We need an electric cylinder to open and close the moving arm of a robot spot welding gun. The customers are car body plants that run their own guns and pay for their own repairs. Their fitters must be able to grease it on the gun, change the worn drive without opening the motor, and wind a stuck gun open by hand. Reckon on 300 a year. It's a premium product, but not a blank cheque.

It has to press with 5 kN continuously and 13.5 kN at peak, move a 15 kg arm at 375 mm/s, and travel 105 mm from stop to stop, at least 90 mm of it usable. If the power goes, it must hold 5 kN. The gun carries it on two side pins, 20 f7 and 16 long, with shoulders 107 mm apart. The lever has a 16 mm pin in a fork 20 mm wide. With the rod drawn in, pins to lever pin may be 320 mm at most, and the whole thing 420 mm long. Apart from pins and hose fittings, keep it within 120 wide and 145 high, and under 11 kg. It lives in weld spatter and wash-down, so IP65 at rest.

The robot's amplifier is fixed: 400 V supply, 560 V link, 15 A peak, a switched 24 V output good for 1 A, inputs for a two-pole resolver and one temperature sensor, all through two M17 connectors. The cables come from the front. The gun has cooling water at 6 bar on G1/8 fittings if you want it. We're a machining shop working from bar and billet. There's no money for moulds or casting patterns at this volume, and we don't wind motors or grind precision screws.

---

**What the gun asks**

Three cases size the actuator: 5 kN held through weld after weld, 13.5 kN at peak, and 375 mm/s between welds. The actuator is pinned at both ends, so its load runs along the rod. Pressing pushes the rotor rearward. Pulling stuck electrodes apart loads the same chain the other way, so every joint must take 13.5 kN in both directions.

**Where the motor goes**

The motor's stack is 84 mm long, and 102 mm with its end windings. Behind the screw, that would stretch the 379 mm body to about 481 mm, against 420 allowed. Beside the screw, the 85 mm motor and the screw's 62 mm bearings alone make 147 mm across, too much for 145. So the motor is hollow and surrounds the screw, and the nut travels inside the rotor. The nut is 40 mm across and the rotor tube's bore 41, which leaves 0.5 mm all round.

**Screw and torque**

I buy a planetary roller screw, 20 x 5, as a matched set. Its static rating of 55 kN is four times the peak. A ball screw has fewer contacts to share the load, so it would reach this rating only with a thicker screw and nut, and the tube's bore has no room for them.

A lead of 5 mm at 375 mm/s means 4,500 rpm. At 85% efficiency, 13.5 kN needs 13,500 x 0.005 / (2π x 0.85) = 12.6 N m, and the motor gives 13. At 5 N m it gives 5.3 kN. A lead of 10 would halve the speed but need 25 N m, or 68 kPa of shear in the air gap. With a lead of 5 the shear is 13.5 kPa rated and 35 kPa at peak.

The motor is a bought kit with 12 slots and 14 poles. It draws 5 A rated and 13 A at peak. Its 28 magnet segments are glued to a plain steel tube and banded. The tube's closed wall keeps the screw's grease out of the motor.

**Heat**

I estimate 110 W of copper loss at rated torque. The block, sleeve and head have about 0.1 m² of surface. At 10 W/m²K in still air they would run some 110 K above the shop, which puts the winding near its 155 °C trip. So I use the gun's water.

A stainless liner holds the stator, and a stainless jacket closes four ring channels, 14 wide and 2 deep, round it. The rings are joined on alternate sides, so the water must go round each one. At 6 bar the jacket's 1.5 mm wall sees 0.6 x 41 / 1.5 = 16 MPa. Liner, jacket and port bosses are all 304, so the water wets one metal. The liner steps from 82 to 80 mm, so the front O-rings pass the ports without touching them.

**A short path for the thrust**

Pins on the front head would send the thrust through the four M6 tie screws, at 13,500 / 4 / 20.1 = 168 MPa, which their preload would have to cover to keep the sleeve's joints closed. I put the pins on the rear block, level with the thrust bearings. The force then runs from eye to rod, nut, screw, hub, bearings, block and pins, and the sleeve carries none of it.

- **Bearings:** two 7206 angular-contact bearings, bought as a pair with matched preload. A 5 mm shoulder in the block takes the pressing force. A plate with six M4 screws takes the pull, 2.25 kN a screw. A thin 61809 floats at the front under a wave spring.
- **Pins:** 42CrMo4. Each takes 6.75 kN at 8 mm from its flange, which makes 69 MPa at the root.
- **Rod:** 42CrMo4, 32 mm, hardened and chromed. Its weakest ring, at the nut's thread, has 229 mm² and sees 59 MPa.
- **Draw screw:** the M8 that holds the roller screw in the hub sees 13,500 / 36.6 = 369 MPa in a pull, so it is class 8.8, which yields at 640.

Two PTFE-lined bushes guide the rod, 55.5 mm over both. The rod has no key. The lever's pin stops it from turning.

**Losing power, and the ends of travel**

A spring-applied brake of 5 N m sits on the hub's hexagon. It holds 5 x 2π / 0.005 = 6.3 kN before friction helps. The rotor stores about 60 J at top speed, and I estimate 17 mm of travel to stop it. The amplifier therefore slows the rod over the last 20 mm.

One stack on the screw's tip serves both ends: a urethane ring in a steel cup between washers. The ring gives 1.5 mm, then the cup's rim carries the load. The stack is for homing at 10 mm/s. It absorbs under 1 J, so it won't save the actuator from a full-speed crash. That stays open: the force of such a crash has to be worked out before release, and the buyer has to be asked whether the amplifier can hold the rod to 10 mm/s until it is homed. In work the rod stays 2.5 mm clear of each stop.

At the front stop the load hangs on the bumper sleeve and its M6 screw. The sleeve's end ring is only 32 mm². In free-cutting steel it would limit the screw's preload to about 10 kN, and a push at full peak thrust could lift the sleeve slightly from the screw's tip. So the sleeve is 42CrMo4 and the screw class 12.9, tightened with 0.2 x 6 x 14 = 17 N m. Its preload of 14 kN puts 14,000 / 32 = 438 MPa on the ring. That is only 4% above the peak of 13.5, and the friction factor of 0.2 is a guess, so the preload must be measured and the torque set by it.

**Spatter, water and breathing**

A bellows of aluminised glass cloth covers the rod, with a lip seal and scraper beneath it. The rod displaces 84 cm³ over its stroke, so the housing breathes through a membrane vent. The cable duct roofs the vent.

**Making 300 a year**

Block, head and connector housings are milled from 6061-T6 billet. Round parts are turned from bar or tube, and ground only where bearings, press fits, bushes or seals run. Washers, bumper and gaskets are laser-cut from sheet. The duct's cranked hollow shape would need a mould, so it is printed in PA12 and painted. Motor, screw, bearings, brake, resolver, seals and connectors are bought.

**Leads and connectors**

The motor's leads run straight from the rear winding through a 7 mm way beside the bearings, past the brake and up into a keyed socket on the block. The resolver and the Pt1000 on the winding go to a small board beside it. The leads in the box have loops, so the box can lie on the block while they are plugged. Both M17 receptacles face forward. Between them the duct narrows to 14 mm, which leaves 16 mm from each axis for plug and fingers.

**Building and servicing it**

1. Build hub, tube, magnets, plate, bearings and locknut as one rotor and slide it into the block.
2. Guide the sleeve over the magnets with a fixture, then fit the head and its tie screws.
3. Slide in the screw with nut and rod, and bolt it from the rear. Add collar, eye and bellows.
4. Fit brake and resolver, phase the resolver, and close the cover. Pins, box and duct come last.

To change the drive, the fitter unpins the eye, frees the bellows, undoes four collar screws and the draw screw, and pulls screw, nut and rod out forward. The motor stays closed. But a preload above 13.5 kN takes about 0.2 x 8 x 13.5 = 22 N m on the draw screw, and the brake holds only 5. So duct, connector box, cover, resolver and brake come off first, to free the leads and the hub's hexagon for a spanner, and the resolver is phased again afterwards. For greasing, the rod runs to its front stop, where the nut's grease hole meets the feed from the nipple.

**Check against the brief**

- **5 and 13.5 kN:** not shown yet. The calculated 5.3 and 13.9 kN pass by 7% and 3%, on a guessed efficiency of 85%. Thrust, and the winding's heat at a standing 5 kN, are to be measured; if the thrust falls short or the winding trips, the motor needs a longer stack. Bearing and screw life are to be tested.
- **375 mm/s with the 15 kg arm:** 4,500 rpm gives the speed; to be tested on a gun.
- **Travel:** met, 105 mm between stops and 100 usable.
- **Holding 5 kN without power:** met by calculation, 6.3 kN.
- **Gun interfaces:** met. The pins are 20 f7 x 16 with 107 over the flanges; the eye is 16 H7 and 18 wide.
- **Pins to eye, rod drawn in:** met, 289 mm against 320.
- **Size:** met, 379 mm long, 108 wide without the pins and 128 high.
- **Mass:** met on estimate. The pieces add up to about 9.6 kg, against 11. To be weighed.
- **Amplifier:** met, with 13 A peak, 0.5 A at 24 V for the brake, a two-pole resolver, one Pt1000 and two M17 receptacles that face forward.
- **Water:** G1/8 ports are met; tightness at 6 bar is to be tested.
- **IP65 and spatter:** to be tested. The printed duct is the piece most exposed to spatter. If it burns through, it has to be made of sheet steel instead.
- **Greasing on the gun:** met where the gun lets the rod run to its front stop. In work the electrodes meet before that, so the fitter must take their caps off first, and the gun's drawing has to show that this frees the rest of the stroke. That check holds up release.
- **Changing the drive:** met, as the motor stays closed, but it is a long job: duct, connector box, resolver and brake must come off.
- **Winding by hand:** met by calculation, even without power. The fitter unplugs the power cable so that the motor can't start, takes out the rear plug and turns the draw screw clockwise with a 6 mm key, which draws the rod in. The brake slips at 5 N m, and a pull of 13.5 kN needs another 12.6. Together that is 17.6 N m, less than the 22 that tightened the draw screw.
- **Shop limits:** met, with no moulds or patterns.
- **Cost:** not costed. Quotes for the bought parts and the shop's machining times are needed before anyone can call it affordable.

design.py (build123d, millimetres) builds the pieces and their assembly, and ends with product, the parts list, where each made piece names the folder of its shop programs. Its other words: bodies: what moves as one, the first standing still; joins: how the copies of a body hold; joints: a tree, each at 0 in the pose drawn; stops: copies that meet at the end of a range; couples: gears, screws, belts and cables; cables: drawn only; order: each copy with the way it comes from, and how far; show: about six seconds of the product at work; stands: false if it is held, hung or bolted down; mounted: what a wall, door or bench holds; beside: lies by the product; slings: cloth or cord fast to two bodies; part_of: the larger machine; yearly: how many are made in a year; spec: the ratings, loads, sizes and flows of such a product; drives: what moves each axis; tools: tool points with their payload; unit: two parts of one bought reducer or screw. Part 1 of 3:

FILE: design.py
"""Servo rod actuator for a spot welding gun: hollow motor, brake, roller screw, water jacket, rear trunnions.

A station (_S) is a distance forward of the rear face. Pieces on the screw's axis are built
with Z forward, Y up and X to the port side. Turned outlines are (diameter, z[, chamfer[, its length]]).
"""

import math

from build123d import *


# ---------------------------------------------------------------- standards and fits
PITCH = {2.5: 0.45, 3: 0.5, 4: 0.7, 5: 0.8, 6: 1, 8: 1.25}
TAP_DRILL = {2.5: 2.05, 3: 2.5, 4: 3.3, 5: 4.2, 6: 5, 8: 6.8}
CLEARANCE = {2.5: 2.7, 3: 3.4, 4: 4.5, 5: 5.5, 6: 6.6, 8: 9}
CAP_HEAD = {2.5: (4.5, 2), 3: (5.5, 2.5), 4: (7, 3), 5: (8.5, 4), 6: (10, 5), 8: (13, 6)}  # ISO 4762: head, key
M4_COUNTERBORE = 8
DRILL_PAST = 3  # pitches of drilled hole under a blind thread
FINE_PITCH = 1.5  # of all large threads
SPIGOT_PLAY, SLIP_PLAY, PRESS, BEARING_GRIP = 0.06, 0.03, 0.07, 0.01  # on the shaft's diameter
CORD, GROOVE_W, GROOVE_DEPTH = 2, 2.65, 1.5  # O-rings, squeezed a quarter
SEAL_LEAD_IN = (0.7, 1.2)  # 30 degrees, wherever an O-ring enters a bore
DOWEL_D, DOWEL_L, DOWEL_SEAT, DOWEL_DRILL, DOWEL_DRILL_PAST, DOWEL_PLAY = 3, 8, 2.97, 2.8, 1.5, 0.2
GASKET_T, GASKET_GAP = 1, 0.8
STROKE, LEAD = 105, 5
RESERVE = 2.5  # in work the rod stays this far from each stop

# ---------------------------------------------------------------- rear block
BLOCK_W, BLOCK_L, BLOCK_CHAMFER = 100, 106, 2
AXIS_Z = BLOCK_W / 2
COVER_D, COVER_T, COVER_GAP = 97, 8, 0.4
COVER_SCREW_R, JACK_R, COVER_NOTCH_W, COVER_NOTCH_DEPTH = 44, 45, 9.5, 5
COVER_SPIGOT, COVER_WEB, COVER_RECESS_D, COVER_GROOVE_Z = 6, 5, 71, 9.5
PLUG_THREAD, PLUG_D, PLUG_T = 16, 20, 3  # M16 x 1.5 blanking plug
CHAMBER_D, CHAMBER_S, SHOULDER_BORE = 78, 38, 56
BEARING_BORE, BEARING_D, BEARING_W, BEARING_S = 30, 62, 16, 43  # 7206
PLATE_S = BEARING_S + 2 * BEARING_W
PLATE_SPIGOT, PLATE_T, PLATE_D, PLATE_BORE, PLATE_SCREW_R = 11.4, 5, 80, 50, 35
PLATE_NIP = 0.4  # under the flange, so that the spigot clamps the outer rings at any width within their tolerance
PLATE_SEAT_S = PLATE_S + PLATE_SPIGOT - PLATE_NIP
LEADWAY_D, LEADWAY_R, LEADWAY_ANGLE, LEAD_NOTCH_W = 7, 36.4, 60, 8
LEADWAY_L = PLATE_SEAT_S - CHAMBER_S + 1
RISER_D, RISER_S, RISER_DEPTH, SIGNAL_RISER_X = 10.5, 19.5, 20, 2
TIE_OFFSET, TIE_L = 37, 120
THREAD_DEPTH = {"tie": 15, "cover": 11, "plate": 13, "trunnion": 10, "brake": 11.5, "box": 9, "earth": 9, "board": 7, "socket": 7,
                "collar": 10, "duct": 8, "nipple": 8, "plug": 9, "vent": 8}

# ---------------------------------------------------------------- trunnions
TRUNNION_S, TRUNNION_D, TRUNNION_T, TRUNNION_SUNK, TRUNNION_LEAD_IN = 65, 42, 8, 4.5, 0.3
PIN_D, PIN_L, PIN_ROOT = 20, 16, 1  # 20 f7 for the gun's bushes
TRUNNION_SCREW_R, TRUNNION_SCREW_ANGLES, TRUNNION_SINK_D, TRUNNION_SINK = 15, (0, 135, 225), 7.5, 4.2

# ---------------------------------------------------------------- sleeve
SLEEVE_D, HEAD_S = 85, 198
LINER_D, LINER_REAR_SPIGOT, LINER_FLANGE, LINER_LIP_D = 82, 10, 3, 73
LINER_FRONT_D, LINER_FRONT_SPIGOT = 80, 8  # stepped down, so that the jacket's ports pass the front O-rings without touching them
LINER_S, JACKET_S = BLOCK_L - LINER_REAR_SPIGOT, BLOCK_L + LINER_FLANGE
LINER_L, JACKET_L = HEAD_S + LINER_FRONT_SPIGOT - LINER_S, HEAD_S - JACKET_S
REAR_GROOVES, FRONT_GROOVES = (5, 15), (97.5, 104.5)
JACKET_STEP_Z = 81.5  # ahead of the front port
LINER_DOWEL_R, LINER_DOWEL_ANGLE, LINER_DOWEL_L, LINER_DOWEL_SUNK = 38.5, 120, 20, 7  # clocks the liner's crossings in the block
JACKET_DOWEL_R, JACKET_DOWEL_ANGLE, JACKET_DOWEL_SUNK, JACKET_NOTCH_L = 43, 210, 5, 3.5  # clocks the ports on the head
LUG_ANGLE, LUG_W, RIM_NOTCH_L = 240, 5, 4  # a lug on the potted winding clocks the stator in the liner
PORT_S, PORT_SPACING = 122, 63
PORTS = (PORT_S, PORT_S + PORT_SPACING)
CHANNEL_COUNT, CHANNEL_W, CHANNEL_D, CROSSING_R = 4, 14, 78, 39.1
CHANNEL_PITCH = PORT_SPACING / (CHANNEL_COUNT - 1)
CHANNELS = [PORT_S - LINER_S + k * CHANNEL_PITCH for k in range(CHANNEL_COUNT)]
CROSSINGS = [(z + CHANNEL_PITCH / 2, 1 if k % 2 else -1) for k, z in enumerate(CHANNELS[:-1])]
PORT_THREAD, PORT_PITCH, PORT_DRILL, PORT_DEPTH = 9.728, 0.907, 8.8, 8  # G1/8, ISO 228
BOSS_FOOT_D, BOSS_D, BOSS_TIP_D, BOSS_STEP, BOSS_H, BOSS_UNDER = 20, 17, 14.5, 8.5, 12, 1.5

# ---------------------------------------------------------------- motor, brake and resolver
STATOR_D, STATOR_BORE, STATOR_L, STATOR_S, SLOTS = 75, 53.5, 84, 108, 12
WINDING_D, WINDING_BORE, WINDING_HEAD = 71, 55, 9
SLOT_ROOT_R, SLOT_TOP_R, TOOTH_W = 28, 34, 6
SLOT_MOUTH = 2.5  # lets the winding needle in, and keeps the magnets' flux from crossing between the teeth's tips
POLES, MAGNET_ROWS, MAGNET_T, MAGNET_ARC, BAND_T = 14, 2, 2.5, 20.5, 0.3  # half a pole's flux makes 1.4 T in the tube's wall
MAGNET_L = STATOR_L / MAGNET_ROWS
TUBE_D, TUBE_BORE, TUBE_S = 47, 41, 78  # its wall is closed, and keeps the screw's grease from the motor
FRONT_BORE, FRONT_D, FRONT_W, FRONT_S, SPRING_H = 45, 58, 7, 208, 2  # 61809
BRAKE_L, BRAKE_BORE, BRAKE_PLATE_T, BRAKE_PLATE_BORE, BRAKE_DISC_D, BRAKE_DISC_T, BRAKE_GAP = 17, 48, 2, 54, 63, 2.8, 0.1
BRAKE_SCREW_R, BRAKE_NOTCH_R, BRAKE_NOTCH_W = 35, 33, 12
BRAKE_S = CHAMBER_S - BRAKE_L
CARRIER_T, CARRIER_SINK_D, CARRIER_SINK = 6, 6, 3.2
CARRIER_NOTCH_R, CARRIER_NOTCH_W, CARRIER_NOTCH_ANGLES = 38, 16, (62, 88)
CARRIER_S = BRAKE_S - CARRIER_T
RESOLVER_D, RESOLVER_AIR_D, RESOLVER_BORE, RESOLVER_L, RESOLVER_S = 52, 32, 20, 16, 6  # size 21
RESOLVER_FLANGE_D, RESOLVER_FLANGE_T, CLEAT_R, CLEAT_D, CLEAT_H = 56, 3, 30.5, 8, 4.5
CLEAT_NIP = 0.2  # under the heel, so that the toe clamps the flange
RESOLVER_LOCK_Z, RESOLVER_FLAT_Y = 12, 9.5  # a set screw on a flat, reached down the signal riser
HUB_FACE_S, HUB_SHOULDER_D, HUB_RELIEF_D, RELIEF_W = 85, 38, 27.7, 2.5
HEXAGON, HEXAGON_D, HEXAGON_L, HEXAGON_PLAY = 24, 27.5, 11, 0.1  # drives the brake's disc, and holds the hub against locknut and draw screw
DRAW_SINK_D, DRAW_SINK = 14, 29
LOCKNUT_D, LOCKNUT_W = 45, 7  # KM6
CROSS_PIN_D, CROSS_PIN_SEAT, CROSS_PIN_L, CROSS_PIN_S = 4, 3.97, 24, 80.5
DRIVE_SLOT_L, DRIVE_SLOT_W, DRIVE_SLOT_DEPTH = 28, 4.1, 7.5  # takes the screw's cross pin, which slides out forward with it

# ---------------------------------------------------------------- roller screw and its stops
SCREW_D, SHANK_D, SHANK_L = 20, 16, 28
NUT_D, NUT_L, NUT_BORE, NUT_SEAT_D, NUT_THROAT, NUT_FLATS = 40, 49, 33, 36, 20.6, 36
COUPLER_THREAD, COUPLER_L, NUT_FRONT_WALL = 27, 9, 5.5  # six turns, which outlast the hollow nose itself
WIPER_D, WIPER_T, WIPER_LIP = 35, 1, 0.5
ROLLERS, ROLLER_D, ROLLER_L, GEAR_W, SPACER_T, SPACER_Z, JOURNAL_D = 9, 6.4, 25, 4, 2.5, WIPER_LIP + WIPER_T + 1, 3
ROLLER_R = (SCREW_D + NUT_BORE) / 4
ROLLER_Z = SPACER_Z + SPACER_T + GEAR_W + 0.5
GREASE_D, NUT_GREASE_Z = 3, 32.5  # the nut's own grease hole, onto the rollers
OVERTRAVEL = 2  # free at both ends, more than the bumper gives
NUT_S = HUB_FACE_S + OVERTRAVEL
ROD_S = NUT_S + NUT_L
SCREW_TIP_S = ROD_S + COUPLER_L + STROKE
STOP_D, STOP_BORE, STOP_T, SLIP_T, BUMPER_D, BUMPER_BORE, BUMPER_T = 24, 10.5, 2.5, 1, 21, 14, 6
CUP_BORE, CUP_ROOM_D, BUMPER_GIVE = 10.1, 21.5, 1.5  # at a quarter's squeeze, about 1 kN, the cup's rim takes the load off the bumper
CUP_Z, CUP_L = STOP_T + SLIP_T, STOP_T + BUMPER_T - BUMPER_GIVE
BUMPER_Z = CUP_Z + STOP_T
SPOOL_D, SPOOL_L, SPOOL_FLANGE_D, SPOOL_FLANGE_T = 10, BUMPER_Z + BUMPER_T + STOP_T, 19, 5

# ---------------------------------------------------------------- front head and collar
HEAD_W, HEAD_L, NOSE_D, NOSE_L, NOTCH_Z = 86, 56, 85, 5, 15
HEAD_CORNER = HEAD_W / 2 - TIE_OFFSET
HEAD_TOP = AXIS_Z + HEAD_W / 2
NIPPLE_S, CROSS_WAY_S = 227, 235
NIPPLE_MOUTH, NIPPLE_ROOM_D = TIE_OFFSET - HEAD_CORNER, 18  # room for a grease coupler of 15
NIPPLE_WAY, LONG_WAY, HEAD_WAY = NIPPLE_MOUTH + 2, HEAD_S + HEAD_L + NOSE_L - NIPPLE_S, 20
VENT_Z, VENT_THREAD, VENT_CORE_DEPTH, VENT_WAY_D, VENT_LINK_D, VENT_LINK_Y = 19.5, 12, 10.5, 4, 3, 32.5  # M12 x 1.5, under the duct
COLLAR_S, COLLAR_D, COLLAR_L = HEAD_S + HEAD_L + NOSE_L, 88, 14
CUFF_D, CUFF_L, COLLAR_SPIGOT_D, COLLAR_SPIGOT, COLLAR_GROOVE_Z = 76, 10, 52, 41, -5
GLAND_D, GLAND_END = 47, 53  # the collar runs on under the bellows, to spread the two bushes
BEAD_D, BEAD_L = 78, 1  # keeps the bellows' cuff and its clamp on
COLLAR_SCREW_R, COLLAR_GRIP = 33, 12
BUSH_BORE, BUSH_D, BUSH_L, BUSH_PRESS = 32.08, 36, 20, 0.06  # ISO 3547; pressed in, it closes to 32.02
SEAL_D, SEAL_L, SCRAPER_D, SCRAPER_L, COLLAR_THROAT, COLLAR_LIP = 40, 5, 42, 5, 33, 1.5
# At the front stop the nut stands in the collar's dock, with its grease hole in the dock's ring groove
DOCK_D, DOCK_L, DOCK_GROOVE_D, DOCK_GROOVE_W, DOCK_HOLES = NUT_D + 0.3, 27, 44, 4, 4
DOCK_GROOVE_Z = NUT_S + STROKE + NUT_GREASE_Z - COLLAR_S
DOCK_GROOVE = (DOCK_GROOVE_Z - DOCK_GROOVE_W / 2, DOCK_GROOVE_Z + DOCK_GROOVE_W / 2)
FEED_GROOVE = (DOCK_GROOVE[0], CROSS_WAY_S + 2 - COLLAR_S)

# ---------------------------------------------------------------- rod, eye and bellows
ROD_D, ROD_BORE, ROD_PLAY = 32, 25, 0.05
ROD_BORE_L = COUPLER_L + STROKE + SPOOL_L  # its floor is the rear stop
ROD_POCKET_D, ROD_POCKET_L = 20, 14  # blind, so that nothing comes in along the eye's thread
AIR_D, AIR_SINK_D, AIR_Z = 3, 4, 13  # two holes vent the rod's bore
EYE_S = 324
ROD_L = EYE_S - ROD_S
EYE_THREAD, EYE_SHANK, EYE_PILOT_D, EYE_PILOT_L, EYE_PLAY, EYE_RELIEF_D, EYE_LOCK = 20, 34, 22, 14, 0.1, 17.6, 5
NECK_D, NECK_L, NECK_RAMP, NECK_CUFF_L = 30, 10, 1.7, 6  # the tie draws the bellows' cuff down between rod and eye
ROD_FLATS, ROD_FLATS_L = 27, 9  # for a spanner, against nut and eye
EYE_H, EYE_T, EYE_L, EYE_TIP_H, EYE_CORNER_Z, EYE_Z = 40, 12, 52, 17, 36.5, 30
EYE_COLLAR_L, EYE_BLANK_D, EYE_CONE_Z, EYE_BOSS_D, EYE_W = 2, 42, 9, 28, 18
EYE_BORE, EYE_SEAT_D, EYE_BUSH_L = 16, 18, 15  # 16 H7 for the gun's lever pin
EYE_BUSH_PRESS = 0.04  # ISO 3547; free, the bush is so much larger inside and outside, and it closes to size in its seat
PLEATS, PLEAT_PITCH, PLEAT_D, PLEAT_TAPER, PLEAT_ROOT_D, CLOTH_T = 8, 3.8, 76, 2, 50, 0.8
CLAMP_W, CLAMP_T, CLAMP_WORM_D, CLAMP_WORM_L, TIE_BAND_W, TIE_BAND_T = 8, 0.7, 7, 26, 4.6, 0.3
CLAMP_SLOT_W, CLAMP_SLOT_L, CLAMP_SLOTS, CLAMP_SLOT_FIRST = 1.5, 4.5, 45, 26

# ---------------------------------------------------------------- junction box, connector housing, duct
BOX_L, BOX_H, EAR_L, EAR_Y, EAR_R = 32, 27, 40, 27, 5.5
BOX_Z = BLOCK_W + GASKET_GAP
BOX_SCREW_S, BOX_SCREW_Y, BOX_SINK = 9.5, 43, 4.5
BOX_WALL, BOX_FRONT_WALL, BOX_ROOM_W, BOX_ROOM_H, BOX_ROOM_R = 3.5, 7, 73, 23.5, 3.5
LAND_L, LAND_W = 27, 7  # the box stands on two lands, which set its gasket's squeeze
BOX_DOWEL_S, BOX_DOWEL_SUNK, BOX_DOWEL_HOLE, BOX_DOWEL_DEPTH = 23, 4, 3.1, 5
LIMITER_D, HEAD_SEAL_T, GASKET_PLAY = 9, 1, 0.6  # two washers do so for the housing
PASSAGE_D, PASSAGE_DEPTH = 14, 16
HOUSING_S, HOUSING_L, HOUSING_W, HOUSING_H, HOUSING_FACET = BOX_L + GASKET_GAP, 19, 71, 25, 6.5
HOUSING_Y, HOUSING_Z, SOCKET_SPACING = -14, 114.5, 46
HOUSING_BOSS_D, HOUSING_BOSS_L = 21, 2
HOUSING_END = HOUSING_L + HOUSING_BOSS_L
HOUSING_SCREW_SPACING, HOUSING_SINK = 16, 7
SOCKET_THREAD, SOCKET_PITCH, SOCKET_DRILL, SOCKET_THREAD_L, SOCKET_TAIL = 16, 1, 15, 5, 12  # M16 x 1
SOCKET_D, SOCKET_L, SOCKET_RING_Z, SOCKET_LOCK = 18, 17, 6.5, 9.5  # size M17 receptacle
TAIL_S, SOCKET_TAPPED = HOUSING_S + HOUSING_END - SOCKET_TAIL, SOCKET_THREAD_L + 2
DUCT_S, DUCT_W, DUCT_H, DUCT_WALL, DUCT_R, PAD_L = 246, 24, 23.5, 2.5, 3, 47
WAIST_W, WAIST_X, WAIST_L, WAIST_R = 14, 82, 40, 30  # leaves 16 round each receptacle's axis for the M17 plugs and fingers
DUCT_GAP, DUCT_PLAY = 0.8, 0.6  # at its end and round its spigot
DUCT_L, PAD_W = DUCT_S - HOUSING_S - HOUSING_L - DUCT_GAP, DUCT_W - 2 * HOUSING_Y
CRANK_X, CRANK_UNDER_L, CRANK_UNDER_H, CRANK_TOP_L, CRANK_TOP_H, CRANK_R = 128, 14, 10.5, 18, 11, 10
DUCT_SCREW_S, DUCT_SCREW_Y = 239, 14
DUCT_BOSS_D, DUCT_SEAT_D, DUCT_SPIGOT_L, DUCT_SPIGOT_RISE, STRAP_NOTCH_H = 10, 8, 5, 5.5, 3.5
STRAP_S, STRAP_W, STRAP_T, STRAP_ARCH, STRAP_SAG = 193, 25, 2.5, 2, 2
EARTH_S, EARTH_Y, EARTH_T, EARTH_REACH, EARTH_BARREL_D = 11, -30, 0.8, 11, 3.2
POWER_L, POWER_W, POWER_H, POWER_PLUG_H, POWER_PITCH = 9, 13, 5, 8, 2  # the socket on the power riser, and its plug
POWER_SPIGOT, POWER_EAR_REACH, POWER_EAR_T = 7, 10.5, 2
BOARD_S, BOARD_Y, BOARD_L, BOARD_W, BOARD_T, BOARD_LIFT = 14.2, 17, 19, 34, 1.6, 3
BOARD_HOLES = [(3.5, -13), (-5.5, 13)]
HEADERS = {"Resolver": (6, 5, 6), "Sensor": (2, 5, -4.5), "Signal": (8, -4.5, -8.5)}  # poles, x, y
HEADER_PITCH, HEADER_W, HEADER_H = 1.25, 4.25, 7  # JST GH, mated
PORT_PLUG_L, LOOSE_PLUGS = 8, [(-182, -117), (-161, -112)]  # DIN 906 R1/8


# ---------------------------------------------------------------- patterns
def polar(radius, angle):
    return radius * math.cos(math.radians(angle)), radius * math.sin(math.radians(angle))


def ring_of(radius, count, first):
    return [polar(radius, first + 360 * k / count) for k in range(count)]


TIES = [(x * TIE_OFFSET, y * TIE_OFFSET) for x, y in ((1, 1), (-1, 1), (-1, -1), (1, -1))]
COVER_SCREWS = ring_of(COVER_SCREW_R, 4, 45)
JACK_HOLES = ring_of(JACK_R, 2, 0)
PLATE_SCREWS = ring_of(PLATE_SCREW_R, 6, 30)
COLLAR_SCREWS = ring_of(COLLAR_SCREW_R, 4, 45)
AIR_HOLES = ring_of((ROD_D - ROD_PLAY) / 2, 2, 0)
DOCK_FEEDS = ring_of(COLLAR_SPIGOT_D / 2 - GROOVE_DEPTH, DOCK_HOLES, 0)
BRAKE_SCREWS = ring_of(BRAKE_SCREW_R, 3, 0)
CLEAT_ANGLES = (30, 150, 270)
CLEAT_SCREWS = [polar(CLEAT_R, a) for a in CLEAT_ANGLES]
LINER_DOWEL, JACKET_DOWEL = polar(LINER_DOWEL_R, LINER_DOWEL_ANGLE), polar(JACKET_DOWEL_R, JACKET_DOWEL_ANGLE)
RIM_NOTCHES = [(LINER_DOWEL_ANGLE, DOWEL_D + DOWEL_PLAY), (LUG_ANGLE, LUG_W + DOWEL_PLAY)]  # angle, width
PLATE_NOTCH_ANGLES = (LEADWAY_ANGLE, LINER_DOWEL_ANGLE)
TRUNNION_SCREWS = [polar(TRUNNION_SCREW_R, a) for a in TRUNNION_SCREW_ANGLES]
LEADWAY = polar(LEADWAY_R, LEADWAY_ANGLE)
POWER_Y = -LEADWAY[0]
RISERS = [(RISER_S, POWER_Y), (RISER_S, -SIGNAL_RISER_X)]
POWER_SCREW = (RISER_S, POWER_Y - POWER_EAR_REACH)
SOCKETS = [-SOCKET_SPACING / 2, SOCKET_SPACING / 2]
HOUSING_SCREWS = [(side * HOUSING_SCREW_SPACING / 2, 0) for side in (-1, 1)]
BOX_SCREWS = [(BOX_SCREW_S, side * BOX_SCREW_Y) for side in (-1, 1)]
BOX_DOWELS = [(BOX_DOWEL_S, y) for _, y in BOX_SCREWS]
LANDS = [(-BOX_L / 2, y) for _, y in BOX_SCREWS]
BOARD_SCREWS = [(BOARD_S - x, BOARD_Y + y) for x, y in BOARD_HOLES]
BOX_ROOM_L = BOX_L - BOX_WALL - BOX_FRONT_WALL
BOX_ROOM_X = -BOX_WALL - BOX_ROOM_L / 2

# ---------------------------------------------------------------- turned and bored outlines
BLOCK_INSIDE = [(COVER_D, 0, 0.3), (COVER_D, COVER_T), (CHAMBER_D, COVER_T, *SEAL_LEAD_IN), (CHAMBER_D, CHAMBER_S), (SHOULDER_BORE, CHAMBER_S, 0.5),
                (SHOULDER_BORE, BEARING_S), (BEARING_D, BEARING_S), (BEARING_D, PLATE_SEAT_S, 0.5), (LINER_D, PLATE_SEAT_S), (LINER_D, BLOCK_L, *SEAL_LEAD_IN)]

HEAD_SEAT_Z, SPRING_SEAT_Z = LINER_FRONT_SPIGOT + 0.5, FRONT_S + FRONT_W + SPRING_H - HEAD_S
HEAD_INSIDE = [(LINER_FRONT_D, 0, *SEAL_LEAD_IN), (LINER_FRONT_D, HEAD_SEAT_Z), (FRONT_D, HEAD_SEAT_Z, 1), (FRONT_D, SPRING_SEAT_Z),
               (COLLAR_SPIGOT_D, SPRING_SEAT_Z), (COLLAR_SPIGOT_D, HEAD_L + NOSE_L, *SEAL_LEAD_IN)]

LINER_FIT, LINER_FRONT_FIT, LINER_LIP_Z = LINER_D - SPIGOT_PLAY, LINER_FRONT_D - SPIGOT_PLAY, STATOR_S + STATOR_L - LINER_S
LINER_OUTSIDE = [(LINER_FIT, 0, 0.8), (LINER_FIT, LINER_REAR_SPIGOT), (SLEEVE_D, LINER_REAR_SPIGOT), (SLEEVE_D, JACKET_S - LINER_S),
                 (LINER_FIT, JACKET_S - LINER_S), (LINER_FIT, CHANNELS[-1]), (LINER_FRONT_FIT, CHANNELS[-1]), (LINER_FRONT_FIT, LINER_L, 0.8)]
LINER_INSIDE = [(STATOR_D, 0, 0.8), (STATOR_D, LINER_LIP_Z), (LINER_LIP_D, LINER_LIP_Z), (LINER_LIP_D, LINER_L, 0.5)]

JACKET_OUTSIDE = [(SLEEVE_D, 0), (SLEEVE_D, JACKET_L)]
JACKET_INSIDE = [(LINER_D, 0, *SEAL_LEAD_IN), (LINER_D, JACKET_STEP_Z), (LINER_FRONT_D, JACKET_STEP_Z, *SEAL_LEAD_IN), (LINER_FRONT_D, JACKET_L)]

BOSS_OUTSIDE = [(BOSS_FOOT_D, -BOSS_UNDER), (BOSS_FOOT_D, 0.5), (BOSS_D, 2), (BOSS_D, BOSS_STEP, 0.5), (BOSS_TIP_D, BOSS_STEP), (BOSS_TIP_D, BOSS_H, 0.5)]
BOSS_INSIDE = [(PORT_DRILL, -BOSS_UNDER), (PORT_DRILL, BOSS_H - PORT_DEPTH), (PORT_THREAD, BOSS_H - PORT_DEPTH), (PORT_THREAD, BOSS_H)]

COVER_L = COVER_T + COVER_SPIGOT
COVER_OUTSIDE = [(COVER_D - COVER_GAP, 0, 0.3), (COVER_D - COVER_GAP, COVER_T, 0.5), (CHAMBER_D - SPIGOT_PLAY, COVER_T), (CHAMBER_D - SPIGOT_PLAY, COVER_L, 0.8)]
COVER_INSIDE = [(PLUG_THREAD, 0), (PLUG_THREAD, COVER_WEB), (COVER_RECESS_D, COVER_WEB), (COVER_RECESS_D, COVER_L, 0.5)]

CARRIER_OUTSIDE = [(CHAMBER_D - SLIP_PLAY, 0), (CHAMBER_D - SLIP_PLAY, CARRIER_T, 0.5)]
CARRIER_INSIDE = [(RESOLVER_D, 0, 0.5), (RESOLVER_D, CARRIER_T)]

COLLAR_END = COLLAR_L + CUFF_L
SCRAPER_Z = GLAND_END - SCRAPER_L
SEAL_Z = SCRAPER_Z - SEAL_L
BUSHES = (DOCK_L - COLLAR_SPIGOT, SEAL_Z - COLLAR_LIP - BUSH_L)
COLLAR_OUTSIDE = [(COLLAR_SPIGOT_D - SPIGOT_PLAY, -COLLAR_SPIGOT, 0.8), (COLLAR_SPIGOT_D - SPIGOT_PLAY, 0), (COLLAR_D, 0, 0.5), (COLLAR_D, COLLAR_L, 0.5),
                  (BEAD_D, COLLAR_L), (BEAD_D, COLLAR_END, 0.3), (GLAND_D, COLLAR_END), (GLAND_D, GLAND_END, 0.8)]
COLLAR_INSIDE = [(DOCK_D, -COLLAR_SPIGOT, 1), (DOCK_D, BUSHES[0]), (BUSH_D, BUSHES[0], 0.5), (BUSH_D, SEAL_Z - COLLAR_LIP), (COLLAR_THROAT, SEAL_Z - COLLAR_LIP),
                 (COLLAR_THROAT, SEAL_Z), (SEAL_D, SEAL_Z), (SEAL_D, SCRAPER_Z, 0.4), (SCRAPER_D, SCRAPER_Z), (SCRAPER_D, GLAND_END, 0.5)]

PIN_FIT = PIN_D - SLIP_PLAY
TRUNNION_OUTSIDE = [(TRUNNION_D - SLIP_PLAY, 0, 0.5), (TRUNNION_D - SLIP_PLAY, TRUNNION_T, 0.5), (PIN_FIT, TRUNNION_T), (PIN_FIT, TRUNNION_T + PIN_L, 0.8)]

PLATE_OUTSIDE = [(BEARING_D - SPIGOT_PLAY, 0, 0.8), (BEARING_D - SPIGOT_PLAY, PLATE_SPIGOT), (PLATE_D, PLATE_SPIGOT, 0.5), (PLATE_D, PLATE_SPIGOT + PLATE_T, 0.5)]
PLATE_INSIDE = [(PLATE_BORE, 0, 0.5), (PLATE_BORE, PLATE_SPIGOT + PLATE_T, 1)]

HUB_L, HUB_SHOULDER_Z, HUB_FLANGE_Z = HUB_FACE_S - RESOLVER_S, PLATE_S - RESOLVER_S, TUBE_S - RESOLVER_S
HUB_THREAD_Z, HUB_RELIEF_Z = RESOLVER_L + HEXAGON_L, BEARING_S - RESOLVER_S - RELIEF_W + 1
HUB_OUTSIDE = [(RESOLVER_BORE - SLIP_PLAY, 0, 0.5), (RESOLVER_BORE - SLIP_PLAY, RESOLVER_L), (HEXAGON_D, RESOLVER_L, 0.8), (HEXAGON_D, HUB_THREAD_Z),
               (BEARING_BORE, HUB_THREAD_Z, 1), (BEARING_BORE, HUB_RELIEF_Z),
               (BEARING_BORE + BEARING_GRIP, HUB_RELIEF_Z + RELIEF_W), (BEARING_BORE + BEARING_GRIP, HUB_SHOULDER_Z), (HUB_SHOULDER_D, HUB_SHOULDER_Z),
               (HUB_SHOULDER_D, HUB_SHOULDER_Z + 1), (TUBE_D, HUB_SHOULDER_Z + 1), (TUBE_D, HUB_FLANGE_Z), (TUBE_BORE + PRESS, HUB_FLANGE_Z), (TUBE_BORE + PRESS, HUB_L, 0.5)]
HUB_SEAT_Z = HUB_L - SHANK_L - 2
HUB_INSIDE = [(DRAW_SINK_D, 0), (DRAW_SINK_D, DRAW_SINK), (CLEARANCE[8], DRAW_SINK), (CLEARANCE[8], HUB_SEAT_Z), (SHANK_D, HUB_SEAT_Z), (SHANK_D, HUB_L, 0.5)]

JOURNAL_Z = FRONT_S - TUBE_S
TUBE_L = JOURNAL_Z + FRONT_W + 1
TUBE_OUTSIDE = [(TUBE_D, 0, 0.3), (TUBE_D, JOURNAL_Z), (FRONT_BORE + BEARING_GRIP, JOURNAL_Z), (FRONT_BORE + BEARING_GRIP, TUBE_L, 0.5)]
TUBE_INSIDE = [(TUBE_BORE, 0, 0.5), (TUBE_BORE, TUBE_L, 0.5)]

ROD_RUN_L = ROD_L - NECK_L - NECK_RAMP
ROD_OUTSIDE = [(ROD_D - ROD_PLAY, 0, 0.3), (ROD_D - ROD_PLAY, ROD_RUN_L), (NECK_D, ROD_L - NECK_L), (NECK_D, ROD_L, 0.3)]
ROD_THREAD_L, ROD_CORE_L, ROD_PILOT_Z = COUPLER_L + 2.5, COUPLER_L + 5.5, ROD_L - EYE_PILOT_L - 1
EYE_CORE, EYE_TAPPED_Z = EYE_THREAD - FINE_PITCH, ROD_L - EYE_SHANK - 2 * FINE_PITCH
EYE_CORE_Z = EYE_TAPPED_Z - 2 * FINE_PITCH
ROD_REAR_INSIDE = [(COUPLER_THREAD, 0, 0.3), (COUPLER_THREAD, ROD_THREAD_L), (COUPLER_THREAD - FINE_PITCH, ROD_THREAD_L), (COUPLER_THREAD - FINE_PITCH, ROD_CORE_L),
                   (ROD_BORE, ROD_CORE_L), (ROD_BORE, ROD_BORE_L), (ROD_POCKET_D, ROD_BORE_L), (ROD_POCKET_D, ROD_BORE_L + ROD_POCKET_L)]
ROD_FRONT_INSIDE = [(EYE_CORE, EYE_CORE_Z), (EYE_CORE, EYE_TAPPED_Z), (EYE_THREAD, EYE_TAPPED_Z), (EYE_THREAD, ROD_PILOT_Z), (EYE_PILOT_D, ROD_PILOT_Z), (EYE_PILOT_D, ROD_L, 0.5)]

EYE_OUTSIDE = [(EYE_THREAD, -EYE_SHANK, 1.2), (EYE_THREAD, -EYE_PILOT_L), (EYE_PILOT_D - EYE_PLAY, -EYE_PILOT_L, 0.5), (EYE_PILOT_D - EYE_PLAY, 0),
               (ROD_D - ROD_PLAY, 0), (ROD_D - ROD_PLAY, EYE_COLLAR_L), (EYE_BLANK_D, EYE_CONE_Z), (EYE_BLANK_D, EYE_L)]
EYE_OUTLINE = [(0, -EYE_H / 2), (EYE_CORNER_Z, -EYE_H / 2), (EYE_L, -EYE_TIP_H / 2), (EYE_L, EYE_TIP_H / 2), (EYE_CORNER_Z, EYE_H / 2), (0, EYE_H / 2)]  # z, y

CUP_OUTSIDE = [(STOP_D, 0), (STOP_D, CUP_L)]
CUP_INSIDE = [(CUP_BORE, 0), (CUP_BORE, STOP_T), (CUP_ROOM_D, STOP_T), (CUP_ROOM_D, CUP_L)]

SPOOL_OUTSIDE = [(SPOOL_D, 0, 0.4), (SPOOL_D, SPOOL_L), (SPOOL_FLANGE_D, SPOOL_L), (SPOOL_FLANGE_D, SPOOL_L + SPOOL_FLANGE_T)]
SPOOL_INSIDE = [(CLEARANCE[6], 0), (CLEARANCE[6], SPOOL_L + SPOOL_FLANGE_T)]

BOX_OUTLINE = [(0, -BLOCK_W / 2), (0, BLOCK_W / 2), (-EAR_L, BLOCK_W / 2), (-EAR_L, EAR_Y), (-BOX_L, EAR_Y), (-BOX_L, -BLOCK_W / 2)]


# ---------------------------------------------------------------- modelling helpers
UP, DOWN = (Align.CENTER, Align.CENTER, Align.MIN), (Align.CENTER, Align.CENTER, Align.MAX)


def chamfered(steps, faces=-1):
    """The corners of an outline, each broken by its further numbers. End faces run inward (-1) from an outside, outward (1) from a bore."""
    run = [(steps[0][0] + faces, steps[0][1]), *steps, (steps[-1][0] + faces, steps[-1][1])]
    way = lambda a, b: (b > a) - (b < a)
    corners = []
    for before, (d, z, *size), after in zip(run, run[1:], run[2:]):
        corners += [(d + 2 * size[0] * way(d, p[0]), z + size[-1] * way(z, p[1])) for p in (before, after)] if size else [(d, z)]
    return corners


def half_section(outside, inside=None, faces=-1):
    """The sketch that revolves about Z into a turned piece."""
    bore = chamfered(inside, 1) if inside else [(0, outside[0][1]), (0, outside[-1][1])]
    with BuildSketch(Plane.XZ) as section:
        Polygon(*[(d / 2, z) for d, z in chamfered(outside, faces) + bore[::-1]], align=None)
    return section.sketch


def band(bore, outside, z, width):
    """The half section of a plain ring or groove."""
    return half_section([(outside, z), (outside, z + width)], [(bore, z), (bore, z + width)])


def seal_groove(d, z):
    return band(d - 2 * GROOVE_DEPTH, d + 1, z, GROOVE_W)


def drilled(d, depth):
    """A hole down from each open location."""
    Cylinder(d / 2, depth, align=DOWN, mode=Mode.SUBTRACT)


def drill_depth(size, thread):
    return thread + DRILL_PAST * PITCH[size]


def tapped(size, thread, depth=None):
    """A coarse thread down from each open location, over its core hole."""
    drilled(size, thread)
    drilled(TAP_DRILL[size], depth or drill_depth(size, thread))


def dowel_seat(depth):
    """A reamed hole down from each open location, over its drilled hole."""
    drilled(DOWEL_SEAT, depth)
    drilled(DOWEL_DRILL, depth + DOWEL_DRILL_PAST)


def facing(way, origin, x_dir=None):
    return Plane(origin=origin, x_dir=x_dir, z_dir=way)


def trunnion_seat(side):
    """The floor of the block's pocket on the port side (1) or the far side (-1)."""
    return facing((side, 0, 0), (side * (BLOCK_W / 2 - TRUNNION_SUNK), 0, TRUNNION_S), (0, 0, 1))


def socket_lock(side):
    """Where a receptacle's set screw enters the housing's lower facet, and the way out of it."""
    way = Vector(side, -1, 0).normalized()
    return Vector(side * SOCKET_SPACING / 2, 0, HOUSING_END - SOCKET_LOCK) + way * LOCK_REACH, way


LOCK_REACH = ((HOUSING_W - SOCKET_SPACING + HOUSING_H) / 2 - HOUSING_FACET) / math.sqrt(2)


# ---------------------------------------------------------------- housing
def make_rear_block():
    with BuildPart() as block:
        Box(BLOCK_W, BLOCK_W, BLOCK_L, align=UP)
        chamfer(block.edges().filter_by(Axis.Z), BLOCK_CHAMFER)
        revolve(half_section(BLOCK_INSIDE, faces=1), Axis.Z, mode=Mode.SUBTRACT)
        with Locations(Plane.XY.offset(BLOCK_L)), Locations(TIES):
            tapped(6, THREAD_DEPTH["tie"])
        with Locations(Plane.XY.offset(PLATE_SEAT_S)):
            with Locations(PLATE_SCREWS):
                tapped(4, THREAD_DEPTH["plate"])
            with Locations(LEADWAY):
                drilled(LEADWAY_D, LEADWAY_L)
            with Locations(LINER_DOWEL):
                dowel_seat(LINER_DOWEL_SUNK)
        with Locations([facing((0, 0, -1), (x, y, COVER_T)) for x, y in COVER_SCREWS]):
            tapped(5, THREAD_DEPTH["cover"])
        with Locations([facing((0, 0, -1), (x, y, CHAMBER_S)) for x, y in BRAKE_SCREWS]):
            tapped(3, THREAD_DEPTH["brake"])
        for side in (1, -1):
            revolve(trunnion_seat(side) * half_section([(TRUNNION_D, 0), (TRUNNION_D, TRUNNION_SUNK, TRUNNION_LEAD_IN)], faces=1),
                    Axis((0, 0, TRUNNION_S), (1, 0, 0)), mode=Mode.SUBTRACT)
            with Locations(trunnion_seat(side)), Locations(TRUNNION_SCREWS):
                tapped(4, THREAD_DEPTH["trunnion"])
        top = lambda s, y: facing((0, 1, 0), (-y, BLOCK_W / 2, s))
        with Locations([top(*at) for at in RISERS]):  # the leads' ways up into the box
            drilled(RISER_D, RISER_DEPTH)
        with Locations([top(*at) for at in BOX_DOWELS]):
            dowel_seat(BOX_DOWEL_SUNK)
        with Locations(top(*POWER_SCREW)):
            tapped(3, THREAD_DEPTH["socket"])
        with Locations([top(*at) for at in BOX_SCREWS]):
            tapped(4, THREAD_DEPTH["box"])
        with Locations(top(EARTH_S, EARTH_Y)):
            tapped(4, THREAD_DEPTH["earth"])
        with Locations([top(*at) for at in BOARD_SCREWS]):
            tapped(2.5, THREAD_DEPTH["board"])
    return block.part


def make_front_head():
    with BuildPart() as head:
        with BuildSketch():
            RectangleRounded(HEAD_W, HEAD_W, HEAD_CORNER)
        extrude(amount=HEAD_L)
        with BuildSketch(Plane.XY.offset(NOTCH_Z)):  # room for the tie screws' heads
            with Locations([(x + math.copysign(HEAD_CORNER, x), y + math.copysign(HEAD_CORNER, y)) for x, y in TIES]):
                RectangleRounded(4 * HEAD_CORNER, 4 * HEAD_CORNER, HEAD_CORNER)
        extrude(amount=HEAD_L, mode=Mode.SUBTRACT)
        with Locations((0, 0, HEAD_L)):
            Cylinder(NOSE_D / 2, NOSE_L, align=UP)
        revolve(half_section(HEAD_INSIDE, faces=1), Axis.Z, mode=Mode.SUBTRACT)
        with Locations(Plane.XY.offset(NOTCH_Z)), Locations(TIES):
            drilled(CLEARANCE[6], NOTCH_Z)
        with Locations(Plane.XY.offset(HEAD_L + NOSE_L)), Locations(COLLAR_SCREWS):
            tapped(4, THREAD_DEPTH["collar"])
        with Locations([facing((0, 1, 0), (x, HEAD_W / 2, DUCT_SCREW_S - HEAD_S)) for x in (DUCT_SCREW_Y, -DUCT_SCREW_Y)]):
            tapped(3, THREAD_DEPTH["duct"])
        with Locations(facing((0, 0, -1), (*JACKET_DOWEL, 0))):
            dowel_seat(JACKET_DOWEL_SUNK)
        # The rod displaces 84 cm3: screw's room and motor's room both breathe through the vent
        with Locations(facing((0, 1, 0), (0, HEAD_W / 2, VENT_Z))):
            drilled(VENT_THREAD, THREAD_DEPTH["vent"])
            drilled(VENT_THREAD - FINE_PITCH, VENT_CORE_DEPTH)
            drilled(VENT_WAY_D, HEAD_WAY)
        with Locations(facing((0, 0, -1), (0, VENT_LINK_Y, HEAD_SEAT_Z))):
            drilled(VENT_LINK_D, VENT_Z - HEAD_SEAT_Z)
        # Grease runs down from the nipple, forward, and in to the collar's feed groove
        with Locations(facing((0, 1, 0), (TIE_OFFSET, NIPPLE_MOUTH, NIPPLE_S - HEAD_S))):
            Cylinder(NIPPLE_ROOM_D / 2, HEAD_W / 2, align=UP, mode=Mode.SUBTRACT)
            tapped(6, THREAD_DEPTH["nipple"], NIPPLE_WAY)
        with Locations((TIE_OFFSET, 0, HEAD_L + NOSE_L)):
            tapped(4, THREAD_DEPTH["plug"], LONG_WAY)
        with Locations(facing((1, 0, 0), (HEAD_W / 2, 0, CROSS_WAY_S - HEAD_S))):
            tapped(4, THREAD_DEPTH["plug"], HEAD_WAY)
    return head.part


def make_liner():
    with BuildPart() as liner:
        revolve(half_section(LINER_OUTSIDE, LINER_INSIDE), Axis.Z)
        for z in REAR_GROOVES:
            revolve(seal_groove(LINER_D, z), Axis.Z, mode=Mode.SUBTRACT)
        for z in FRONT_GROOVES:
            revolve(seal_groove(LINER_FRONT_D, z), Axis.Z, mode=Mode.SUBTRACT)
        for z in CHANNELS:
            revolve(band(CHANNEL_D, LINER_D, z - CHANNEL_W / 2, CHANNEL_W), Axis.Z, mode=Mode.SUBTRACT)
        with Locations([facing((side, 0, 0), (side * CROSSING_R, 0, z), (0, 0, 1)) for z, side in CROSSINGS]):  # the water crosses on alternate sides
            Box(CHANNEL_PITCH - CHANNEL_W + 2, LINER_D, LINER_D, align=UP, mode=Mode.SUBTRACT)
        for angle, width in RIM_NOTCHES:
            with Locations(Rot(0, 0, angle) * Pos(STATOR_D / 2, 0)):
                Box(2 * (SLEEVE_D - STATOR_D), width, RIM_NOTCH_L, align=UP, mode=Mode.SUBTRACT)
    return liner.part


def make_jacket():
    with BuildPart() as jacket:
        revolve(half_section(JACKET_OUTSIDE, JACKET_INSIDE), Axis.Z)
        with Locations([facing((1, 0, 0), (SLEEVE_D / 2, 0, s - JACKET_S)) for s in PORTS]):
            drilled(PORT_DRILL, PORT_DRILL)
        with Locations((*JACKET_DOWEL, JACKET_L)):
            drilled(DOWEL_D + DOWEL_PLAY, JACKET_NOTCH_L)
    return jacket.part


def make_port_boss():
    with BuildPart() as boss:
        revolve(half_section(BOSS_OUTSIDE, BOSS_INSIDE), Axis.Z)
        with Locations((0, 0, -SLEEVE_D / 2)):  # the saddle, where it is TIG-welded to the jacket
            Cylinder(SLEEVE_D / 2, 2 * BOSS_FOOT_D, rotation=(0, 90, 0), mode=Mode.SUBTRACT)
    return boss.part


def make_rear_cover():
    with BuildPart() as cover:
        revolve(half_section(COVER_OUTSIDE, COVER_INSIDE), Axis.Z)
        revolve(seal_groove(CHAMBER_D, COVER_GROOVE_Z), Axis.Z, mode=Mode.SUBTRACT)
        with BuildSketch():
            for x, y in COVER_SCREWS:
                SlotCenterPoint((1.2 * x, 1.2 * y), (x, y), COVER_NOTCH_W)
        extrude(amount=COVER_NOTCH_DEPTH, mode=Mode.SUBTRACT)
        with Locations(Plane.XY.offset(COVER_T)):
            with Locations(COVER_SCREWS):
                drilled(CLEARANCE[5], COVER_T)
            with Locations(JACK_HOLES):  # M3, to jack the cover out
                drilled(3, COVER_T)
    return cover.part


def make_collar():
    with BuildPart() as collar:
        revolve(half_section(COLLAR_OUTSIDE, COLLAR_INSIDE), Axis.Z)
        revolve(seal_groove(COLLAR_SPIGOT_D, COLLAR_GROOVE_Z), Axis.Z, mode=Mode.SUBTRACT)
        revolve(band(CUFF_D, BEAD_D, COLLAR_L, CUFF_L - BEAD_L), Axis.Z, mode=Mode.SUBTRACT)
        for bore, outside, (start, end) in ((DOCK_D - 1, DOCK_GROOVE_D, DOCK_GROOVE), (COLLAR_SPIGOT_D - 2 * GROOVE_DEPTH, COLLAR_SPIGOT_D, FEED_GROOVE)):
            revolve(band(bore, outside, start, end - start), Axis.Z, mode=Mode.SUBTRACT)
        with Locations([facing((x, y, 0), (x, y, DOCK_GROOVE_Z)) for x, y in DOCK_FEEDS]):
            drilled(GREASE_D, COLLAR_SPIGOT_D - DOCK_GROOVE_D)
        with Locations(Plane.XY.offset(COLLAR_END)), Locations(COLLAR_SCREWS):
            drilled(M4_COUNTERBORE, COLLAR_END - COLLAR_GRIP)
            drilled(CLEARANCE[4], COLLAR_END)
    return collar.part


def make_trunnion():
    with BuildPart() as trunnion:
        revolve(half_section(TRUNNION_OUTSIDE), Axis.Z)
        root = trunnion.edges().filter_by(GeomType.CIRCLE).filter_by_position(Axis.Z, TRUNNION_T, TRUNNION_T).sort_by(SortBy.RADIUS)[0]
        fillet(root, PIN_ROOT)
        with Locations(Plane.XY.offset(TRUNNION_T)), Locations(TRUNNION_SCREWS):
            drilled(TRUNNION_SINK_D, TRUNNION_SINK)
            drilled(CLEARANCE[4], TRUNNION_T)
    return trunnion.part


def make_bearing_plate():
    with BuildPart() as plate:
        revolve(half_section(PLATE_OUTSIDE, PLATE_INSIDE), Axis.Z)
        with Locations(Plane.XY.offset(PLATE_SPIGOT + PLATE_T)), Locations(PLATE_SCREWS):
            drilled(CLEARANCE[4], PLATE_T)
        with BuildSketch(Plane.XY.offset(PLATE_SPIGOT)):  # the motor's leads and the liner's dowel pass here
            for angle in PLATE_NOTCH_ANGLES:
                SlotCenterPoint(polar(PLATE_D / 2, angle), polar(LEADWAY_R, angle), LEAD_NOTCH_W)
        extrude(amount=PLATE_T, mode=Mode.SUBTRACT)
    return plate.part


def carrier_notch():
    """The way of the leads to both risers."""
    first, last = CARRIER_NOTCH_ANGLES
    with BuildSketch() as notch:
        with BuildLine() as middle:
            CenterArc((0, 0), CARRIER_NOTCH_R, first, last - first)
        SlotArc(middle.edge(), CARRIER_NOTCH_W)
    return notch.sketch


def make_resolver_carrier():
    with BuildPart() as carrier:
        revolve(half_section(CARRIER_OUTSIDE, CARRIER_INSIDE), Axis.Z)
        with Locations([facing((0, 0, -1), (x, y, 0)) for x, y in BRAKE_SCREWS]):
            drilled(CARRIER_SINK_D, CARRIER_SINK)
            drilled(CLEARANCE[3], CARRIER_T)
        with Locations(Plane.XY.offset(CARRIER_T)), Locations(CLEAT_SCREWS):
            drilled(3, CARRIER_T)
        extrude(carrier_notch(), CARRIER_T, dir=(0, 0, 1), mode=Mode.SUBTRACT)
    return carrier.part


# ---------------------------------------------------------------- rotor and rod
def make_rotor_hub():
    with BuildPart() as hub:
        revolve(half_section(HUB_OUTSIDE, HUB_INSIDE), Axis.Z)
        revolve(band(HUB_RELIEF_D, BEARING_BORE + 1, HUB_RELIEF_Z, RELIEF_W), Axis.Z, mode=Mode.SUBTRACT)
        with BuildSketch(Plane.XY.offset(RESOLVER_L)):
            Circle(BEARING_BORE / 2)
            RegularPolygon(HEXAGON / 2, 6, major_radius=False, mode=Mode.SUBTRACT)
        extrude(amount=HEXAGON_L, mode=Mode.SUBTRACT)
        with Locations((0, RESOLVER_FLAT_Y)):
            Box(RESOLVER_BORE, RESOLVER_BORE, RESOLVER_L, align=(Align.CENTER, Align.MIN, Align.MIN), mode=Mode.SUBTRACT)
        with BuildSketch(Plane.XY.offset(HUB_L)):
            SlotOverall(DRIVE_SLOT_L, DRIVE_SLOT_W, rotation=90)
        extrude(amount=-DRIVE_SLOT_DEPTH, mode=Mode.SUBTRACT)
    return hub.part


def make_rotor_tube():
    with BuildPart() as tube:
        revolve(half_section(TUBE_OUTSIDE, TUBE_INSIDE), Axis.Z)
    return tube.part


def make_rod():
    with BuildPart() as rod:
        revolve(half_section(ROD_OUTSIDE), Axis.Z)
        for bore in (ROD_REAR_INSIDE, ROD_FRONT_INSIDE):
            revolve(half_section(bore, faces=1), Axis.Z, mode=Mode.SUBTRACT)
        with Locations([facing((side, 0, 0), (side * ROD_FLATS / 2, 0, ROD_L), (0, 0, 1)) for side in (1, -1)]):
            Box(2 * ROD_FLATS_L, ROD_D, ROD_D, align=UP, mode=Mode.SUBTRACT)
        with Locations(facing((0, 1, 0), (0, ROD_D / 2, ROD_L - EYE_LOCK))):
            drilled(4, ROD_D / 2)
        with Locations([facing((x, y, 0), (x, y, AIR_Z)) for x, y in AIR_HOLES]):  # countersunk, as they enter the rear bush
            CounterSinkHole(AIR_D / 2, AIR_SINK_D / 2, ROD_D - ROD_BORE, 90)
    return rod.part

def make_rod_eye():
    with BuildPart() as eye:
        revolve(half_section(EYE_OUTSIDE), Axis.Z)
        revolve(band(EYE_RELIEF_D, EYE_THREAD + 1, -EYE_PILOT_L - RELIEF_W, RELIEF_W), Axis.Z, mode=Mode.SUBTRACT)
        side = facing((-1, 0, 0), (0, 0, 0), (0, 0, 1))
        with BuildSketch(side):
            Rectangle(EYE_L + 1, 2 * EYE_H, align=(Align.MIN, Align.CENTER))
            Polygon(*EYE_OUTLINE, align=None, mode=Mode.SUBTRACT)
        extrude(amount=EYE_H, both=True, mode=Mode.SUBTRACT)
        with Locations([facing((way, 0, 0), (way * EYE_T / 2, 0, EYE_COLLAR_L + EYE_L / 2)) for way in (1, -1)]):
            Box(EYE_L, EYE_L, EYE_H, align=UP, mode=Mode.SUBTRACT)
        with BuildSketch(side), Locations((EYE_Z, 0)):
            Circle(EYE_BOSS_D / 2)
        extrude(amount=EYE_W / 2, both=True)
        seat = [(EYE_SEAT_D, -EYE_W / 2, 0.5), (EYE_SEAT_D, EYE_W / 2, 0.5)]
        revolve(facing((1, 0, 0), (0, 0, EYE_Z)) * half_section(seat, faces=1), Axis((0, 0, EYE_Z), (1, 0, 0)), mode=Mode.SUBTRACT)
    return eye.part


def make_bumper_cup():
    with BuildPart() as cup:
        revolve(half_section(CUP_OUTSIDE, CUP_INSIDE), Axis.Z)
    return cup.part


def make_bumper_sleeve():
    with BuildPart() as sleeve:
        revolve(half_section(SPOOL_OUTSIDE, SPOOL_INSIDE), Axis.Z)
    return sleeve.part


def make_ring(bore, outside, height):
    with BuildPart() as ring:
        with BuildSketch():
            Circle(outside / 2)
            Circle(bore / 2, mode=Mode.SUBTRACT)
        extrude(amount=height)
    return ring.part


def make_bush(bore, outside, length):
    with BuildPart() as bush:
        revolve(half_section([(outside, 0, 0.4), (outside, length, 0.4)], [(bore, 0, 0.3), (bore, length, 0.3)]), Axis.Z)
    return bush.part


def make_stop_washer():
    return make_ring(STOP_BORE, STOP_D, STOP_T)


def make_slip_disc():
    return make_ring(STOP_BORE, STOP_D, SLIP_T)


def make_bumper():
    return make_ring(BUMPER_BORE, BUMPER_D, BUMPER_T)


# ---------------------------------------------------------------- pieces on top
def box_outline():
    with BuildSketch() as outline:
        Polygon(*BOX_OUTLINE, align=None)
        fillet(outline.vertices().sort_by_distance((-BOX_L, EAR_Y, 0))[0], EAR_R)
    return outline.sketch


def make_junction_box():
    """Z up from its underside, X rearward from its rear face."""
    with BuildPart() as box:
        extrude(box_outline(), BOX_H)
        with BuildSketch(), Locations(LANDS):
            SlotOverall(LAND_L, LAND_W)
        extrude(amount=-GASKET_GAP)
        with BuildSketch(), Locations((BOX_ROOM_X, 0)):
            RectangleRounded(BOX_ROOM_L, BOX_ROOM_W, BOX_ROOM_R)
        extrude(amount=BOX_ROOM_H, mode=Mode.SUBTRACT)
        with Locations([(-s, y, BOX_H) for s, y in BOX_SCREWS]):
            drilled(M4_COUNTERBORE, BOX_SINK)
            drilled(CLEARANCE[4], BOX_H + GASKET_GAP)
        with Locations([facing((0, 0, -1), (-s, y, -GASKET_GAP)) for s, y in BOX_DOWELS]):
            drilled(BOX_DOWEL_HOLE, BOX_DOWEL_DEPTH)
        with Locations(facing((-1, 0, 0), (-BOX_L, HOUSING_Y, HOUSING_Z - BOX_Z), (0, -1, 0))):
            with Locations([(x, 0) for x in SOCKETS]):
                drilled(PASSAGE_D, PASSAGE_DEPTH)
            with Locations(HOUSING_SCREWS):
                drilled(4, BOX_FRONT_WALL)
    return box.part


def make_box_gasket():
    with BuildPart() as gasket:
        with BuildSketch():
            with Locations((-BOX_L / 2, 0)):
                RectangleRounded(BOX_L, BLOCK_W, 1)
            with Locations((BOX_ROOM_X, 0)):
                RectangleRounded(BOX_ROOM_L, BOX_ROOM_W, BOX_ROOM_R, mode=Mode.SUBTRACT)
            with Locations(LANDS):
                SlotOverall(LAND_L + GASKET_PLAY, LAND_W + GASKET_PLAY, mode=Mode.SUBTRACT)
        extrude(amount=GASKET_T)
    return gasket.part


def housing_outline():
    with BuildSketch() as outline:
        Rectangle(HOUSING_W, HOUSING_H)
        chamfer(outline.vertices(), HOUSING_FACET)
    return outline.sketch


def make_connector_housing():
    with BuildPart() as housing:
        extrude(housing_outline(), HOUSING_L)
        with Locations([(x, 0, HOUSING_END) for x in SOCKETS]):
            Cylinder(HOUSING_BOSS_D / 2, HOUSING_BOSS_L, align=DOWN)
            drilled(SOCKET_THREAD, SOCKET_TAPPED)
            drilled(SOCKET_DRILL, HOUSING_END)
        with Locations(Plane.XY.offset(HOUSING_L)):
            with Locations(HOUSING_SCREWS):
                drilled(M4_COUNTERBORE, HOUSING_SINK)
                drilled(CLEARANCE[4], HOUSING_L)
            with Locations((0, DUCT_SPIGOT_RISE)):
                drilled(DUCT_SEAT_D, DUCT_SPIGOT_L)
        with Locations([facing(way, at) for at, way in map(socket_lock, (1, -1))]):
            drilled(3, LOCK_REACH)
    return housing.part


def make_housing_gasket():
    with BuildPart() as gasket:
        with BuildSketch():
            add(housing_outline())
            with Locations([(x, 0) for x in SOCKETS]):
                Circle(SOCKET_DRILL / 2, mode=Mode.SUBTRACT)
            with Locations(HOUSING_SCREWS):
                Circle((LIMITER_D + GASKET_PLAY) / 2, mode=Mode.SUBTRACT)
        extrude(amount=GASKET_T)
    return gasket.part


def duct_side(wall):
    """The duct from the side; with a wall, the room inside it, which is open below."""
    top, under = DUCT_H - wall, -wall
    crank = CRANK_X + wall / 4
    with BuildSketch(Plane.XZ.offset(-HOUSING_Y)) as side:
        Polygon((wall, under), (CRANK_X, under), (CRANK_X + CRANK_UNDER_L, under + CRANK_UNDER_H), (DUCT_L - wall, under + CRANK_UNDER_H),
                (DUCT_L - wall, top + CRANK_TOP_H), (crank + CRANK_TOP_L, top + CRANK_TOP_H), (crank, top), (wall, top), align=None)
        fillet([v for v in side.vertices() if v.Y >= top and wall < v.X < DUCT_L - wall], CRANK_R)
    return side.sketch


def duct_plan(wall):
    """The duct from above, or the room inside it."""
    wide, narrow = DUCT_W / 2 - wall, WAIST_W / 2 - wall
    edge = [(0, wide), (WAIST_X, wide), (WAIST_X + WAIST_L, narrow), (DUCT_L, narrow)]
    with BuildSketch(Plane.XY.offset(-DUCT_WALL)) as plan:
        with Locations((0, HOUSING_Y)):
            Polygon(*[(x, -y) for x, y in edge], *edge[::-1], align=None)
        fillet(plan.vertices().filter_by_position(Axis.X, WAIST_X, WAIST_X + WAIST_L), WAIST_R)
    return plan.sketch


def duct_run(wall):
    with BuildPart() as run:
        extrude(duct_side(wall), DUCT_W / 2, both=True)
        extrude(duct_plan(wall), 2 * DUCT_H, mode=Mode.INTERSECT)
    return run.part
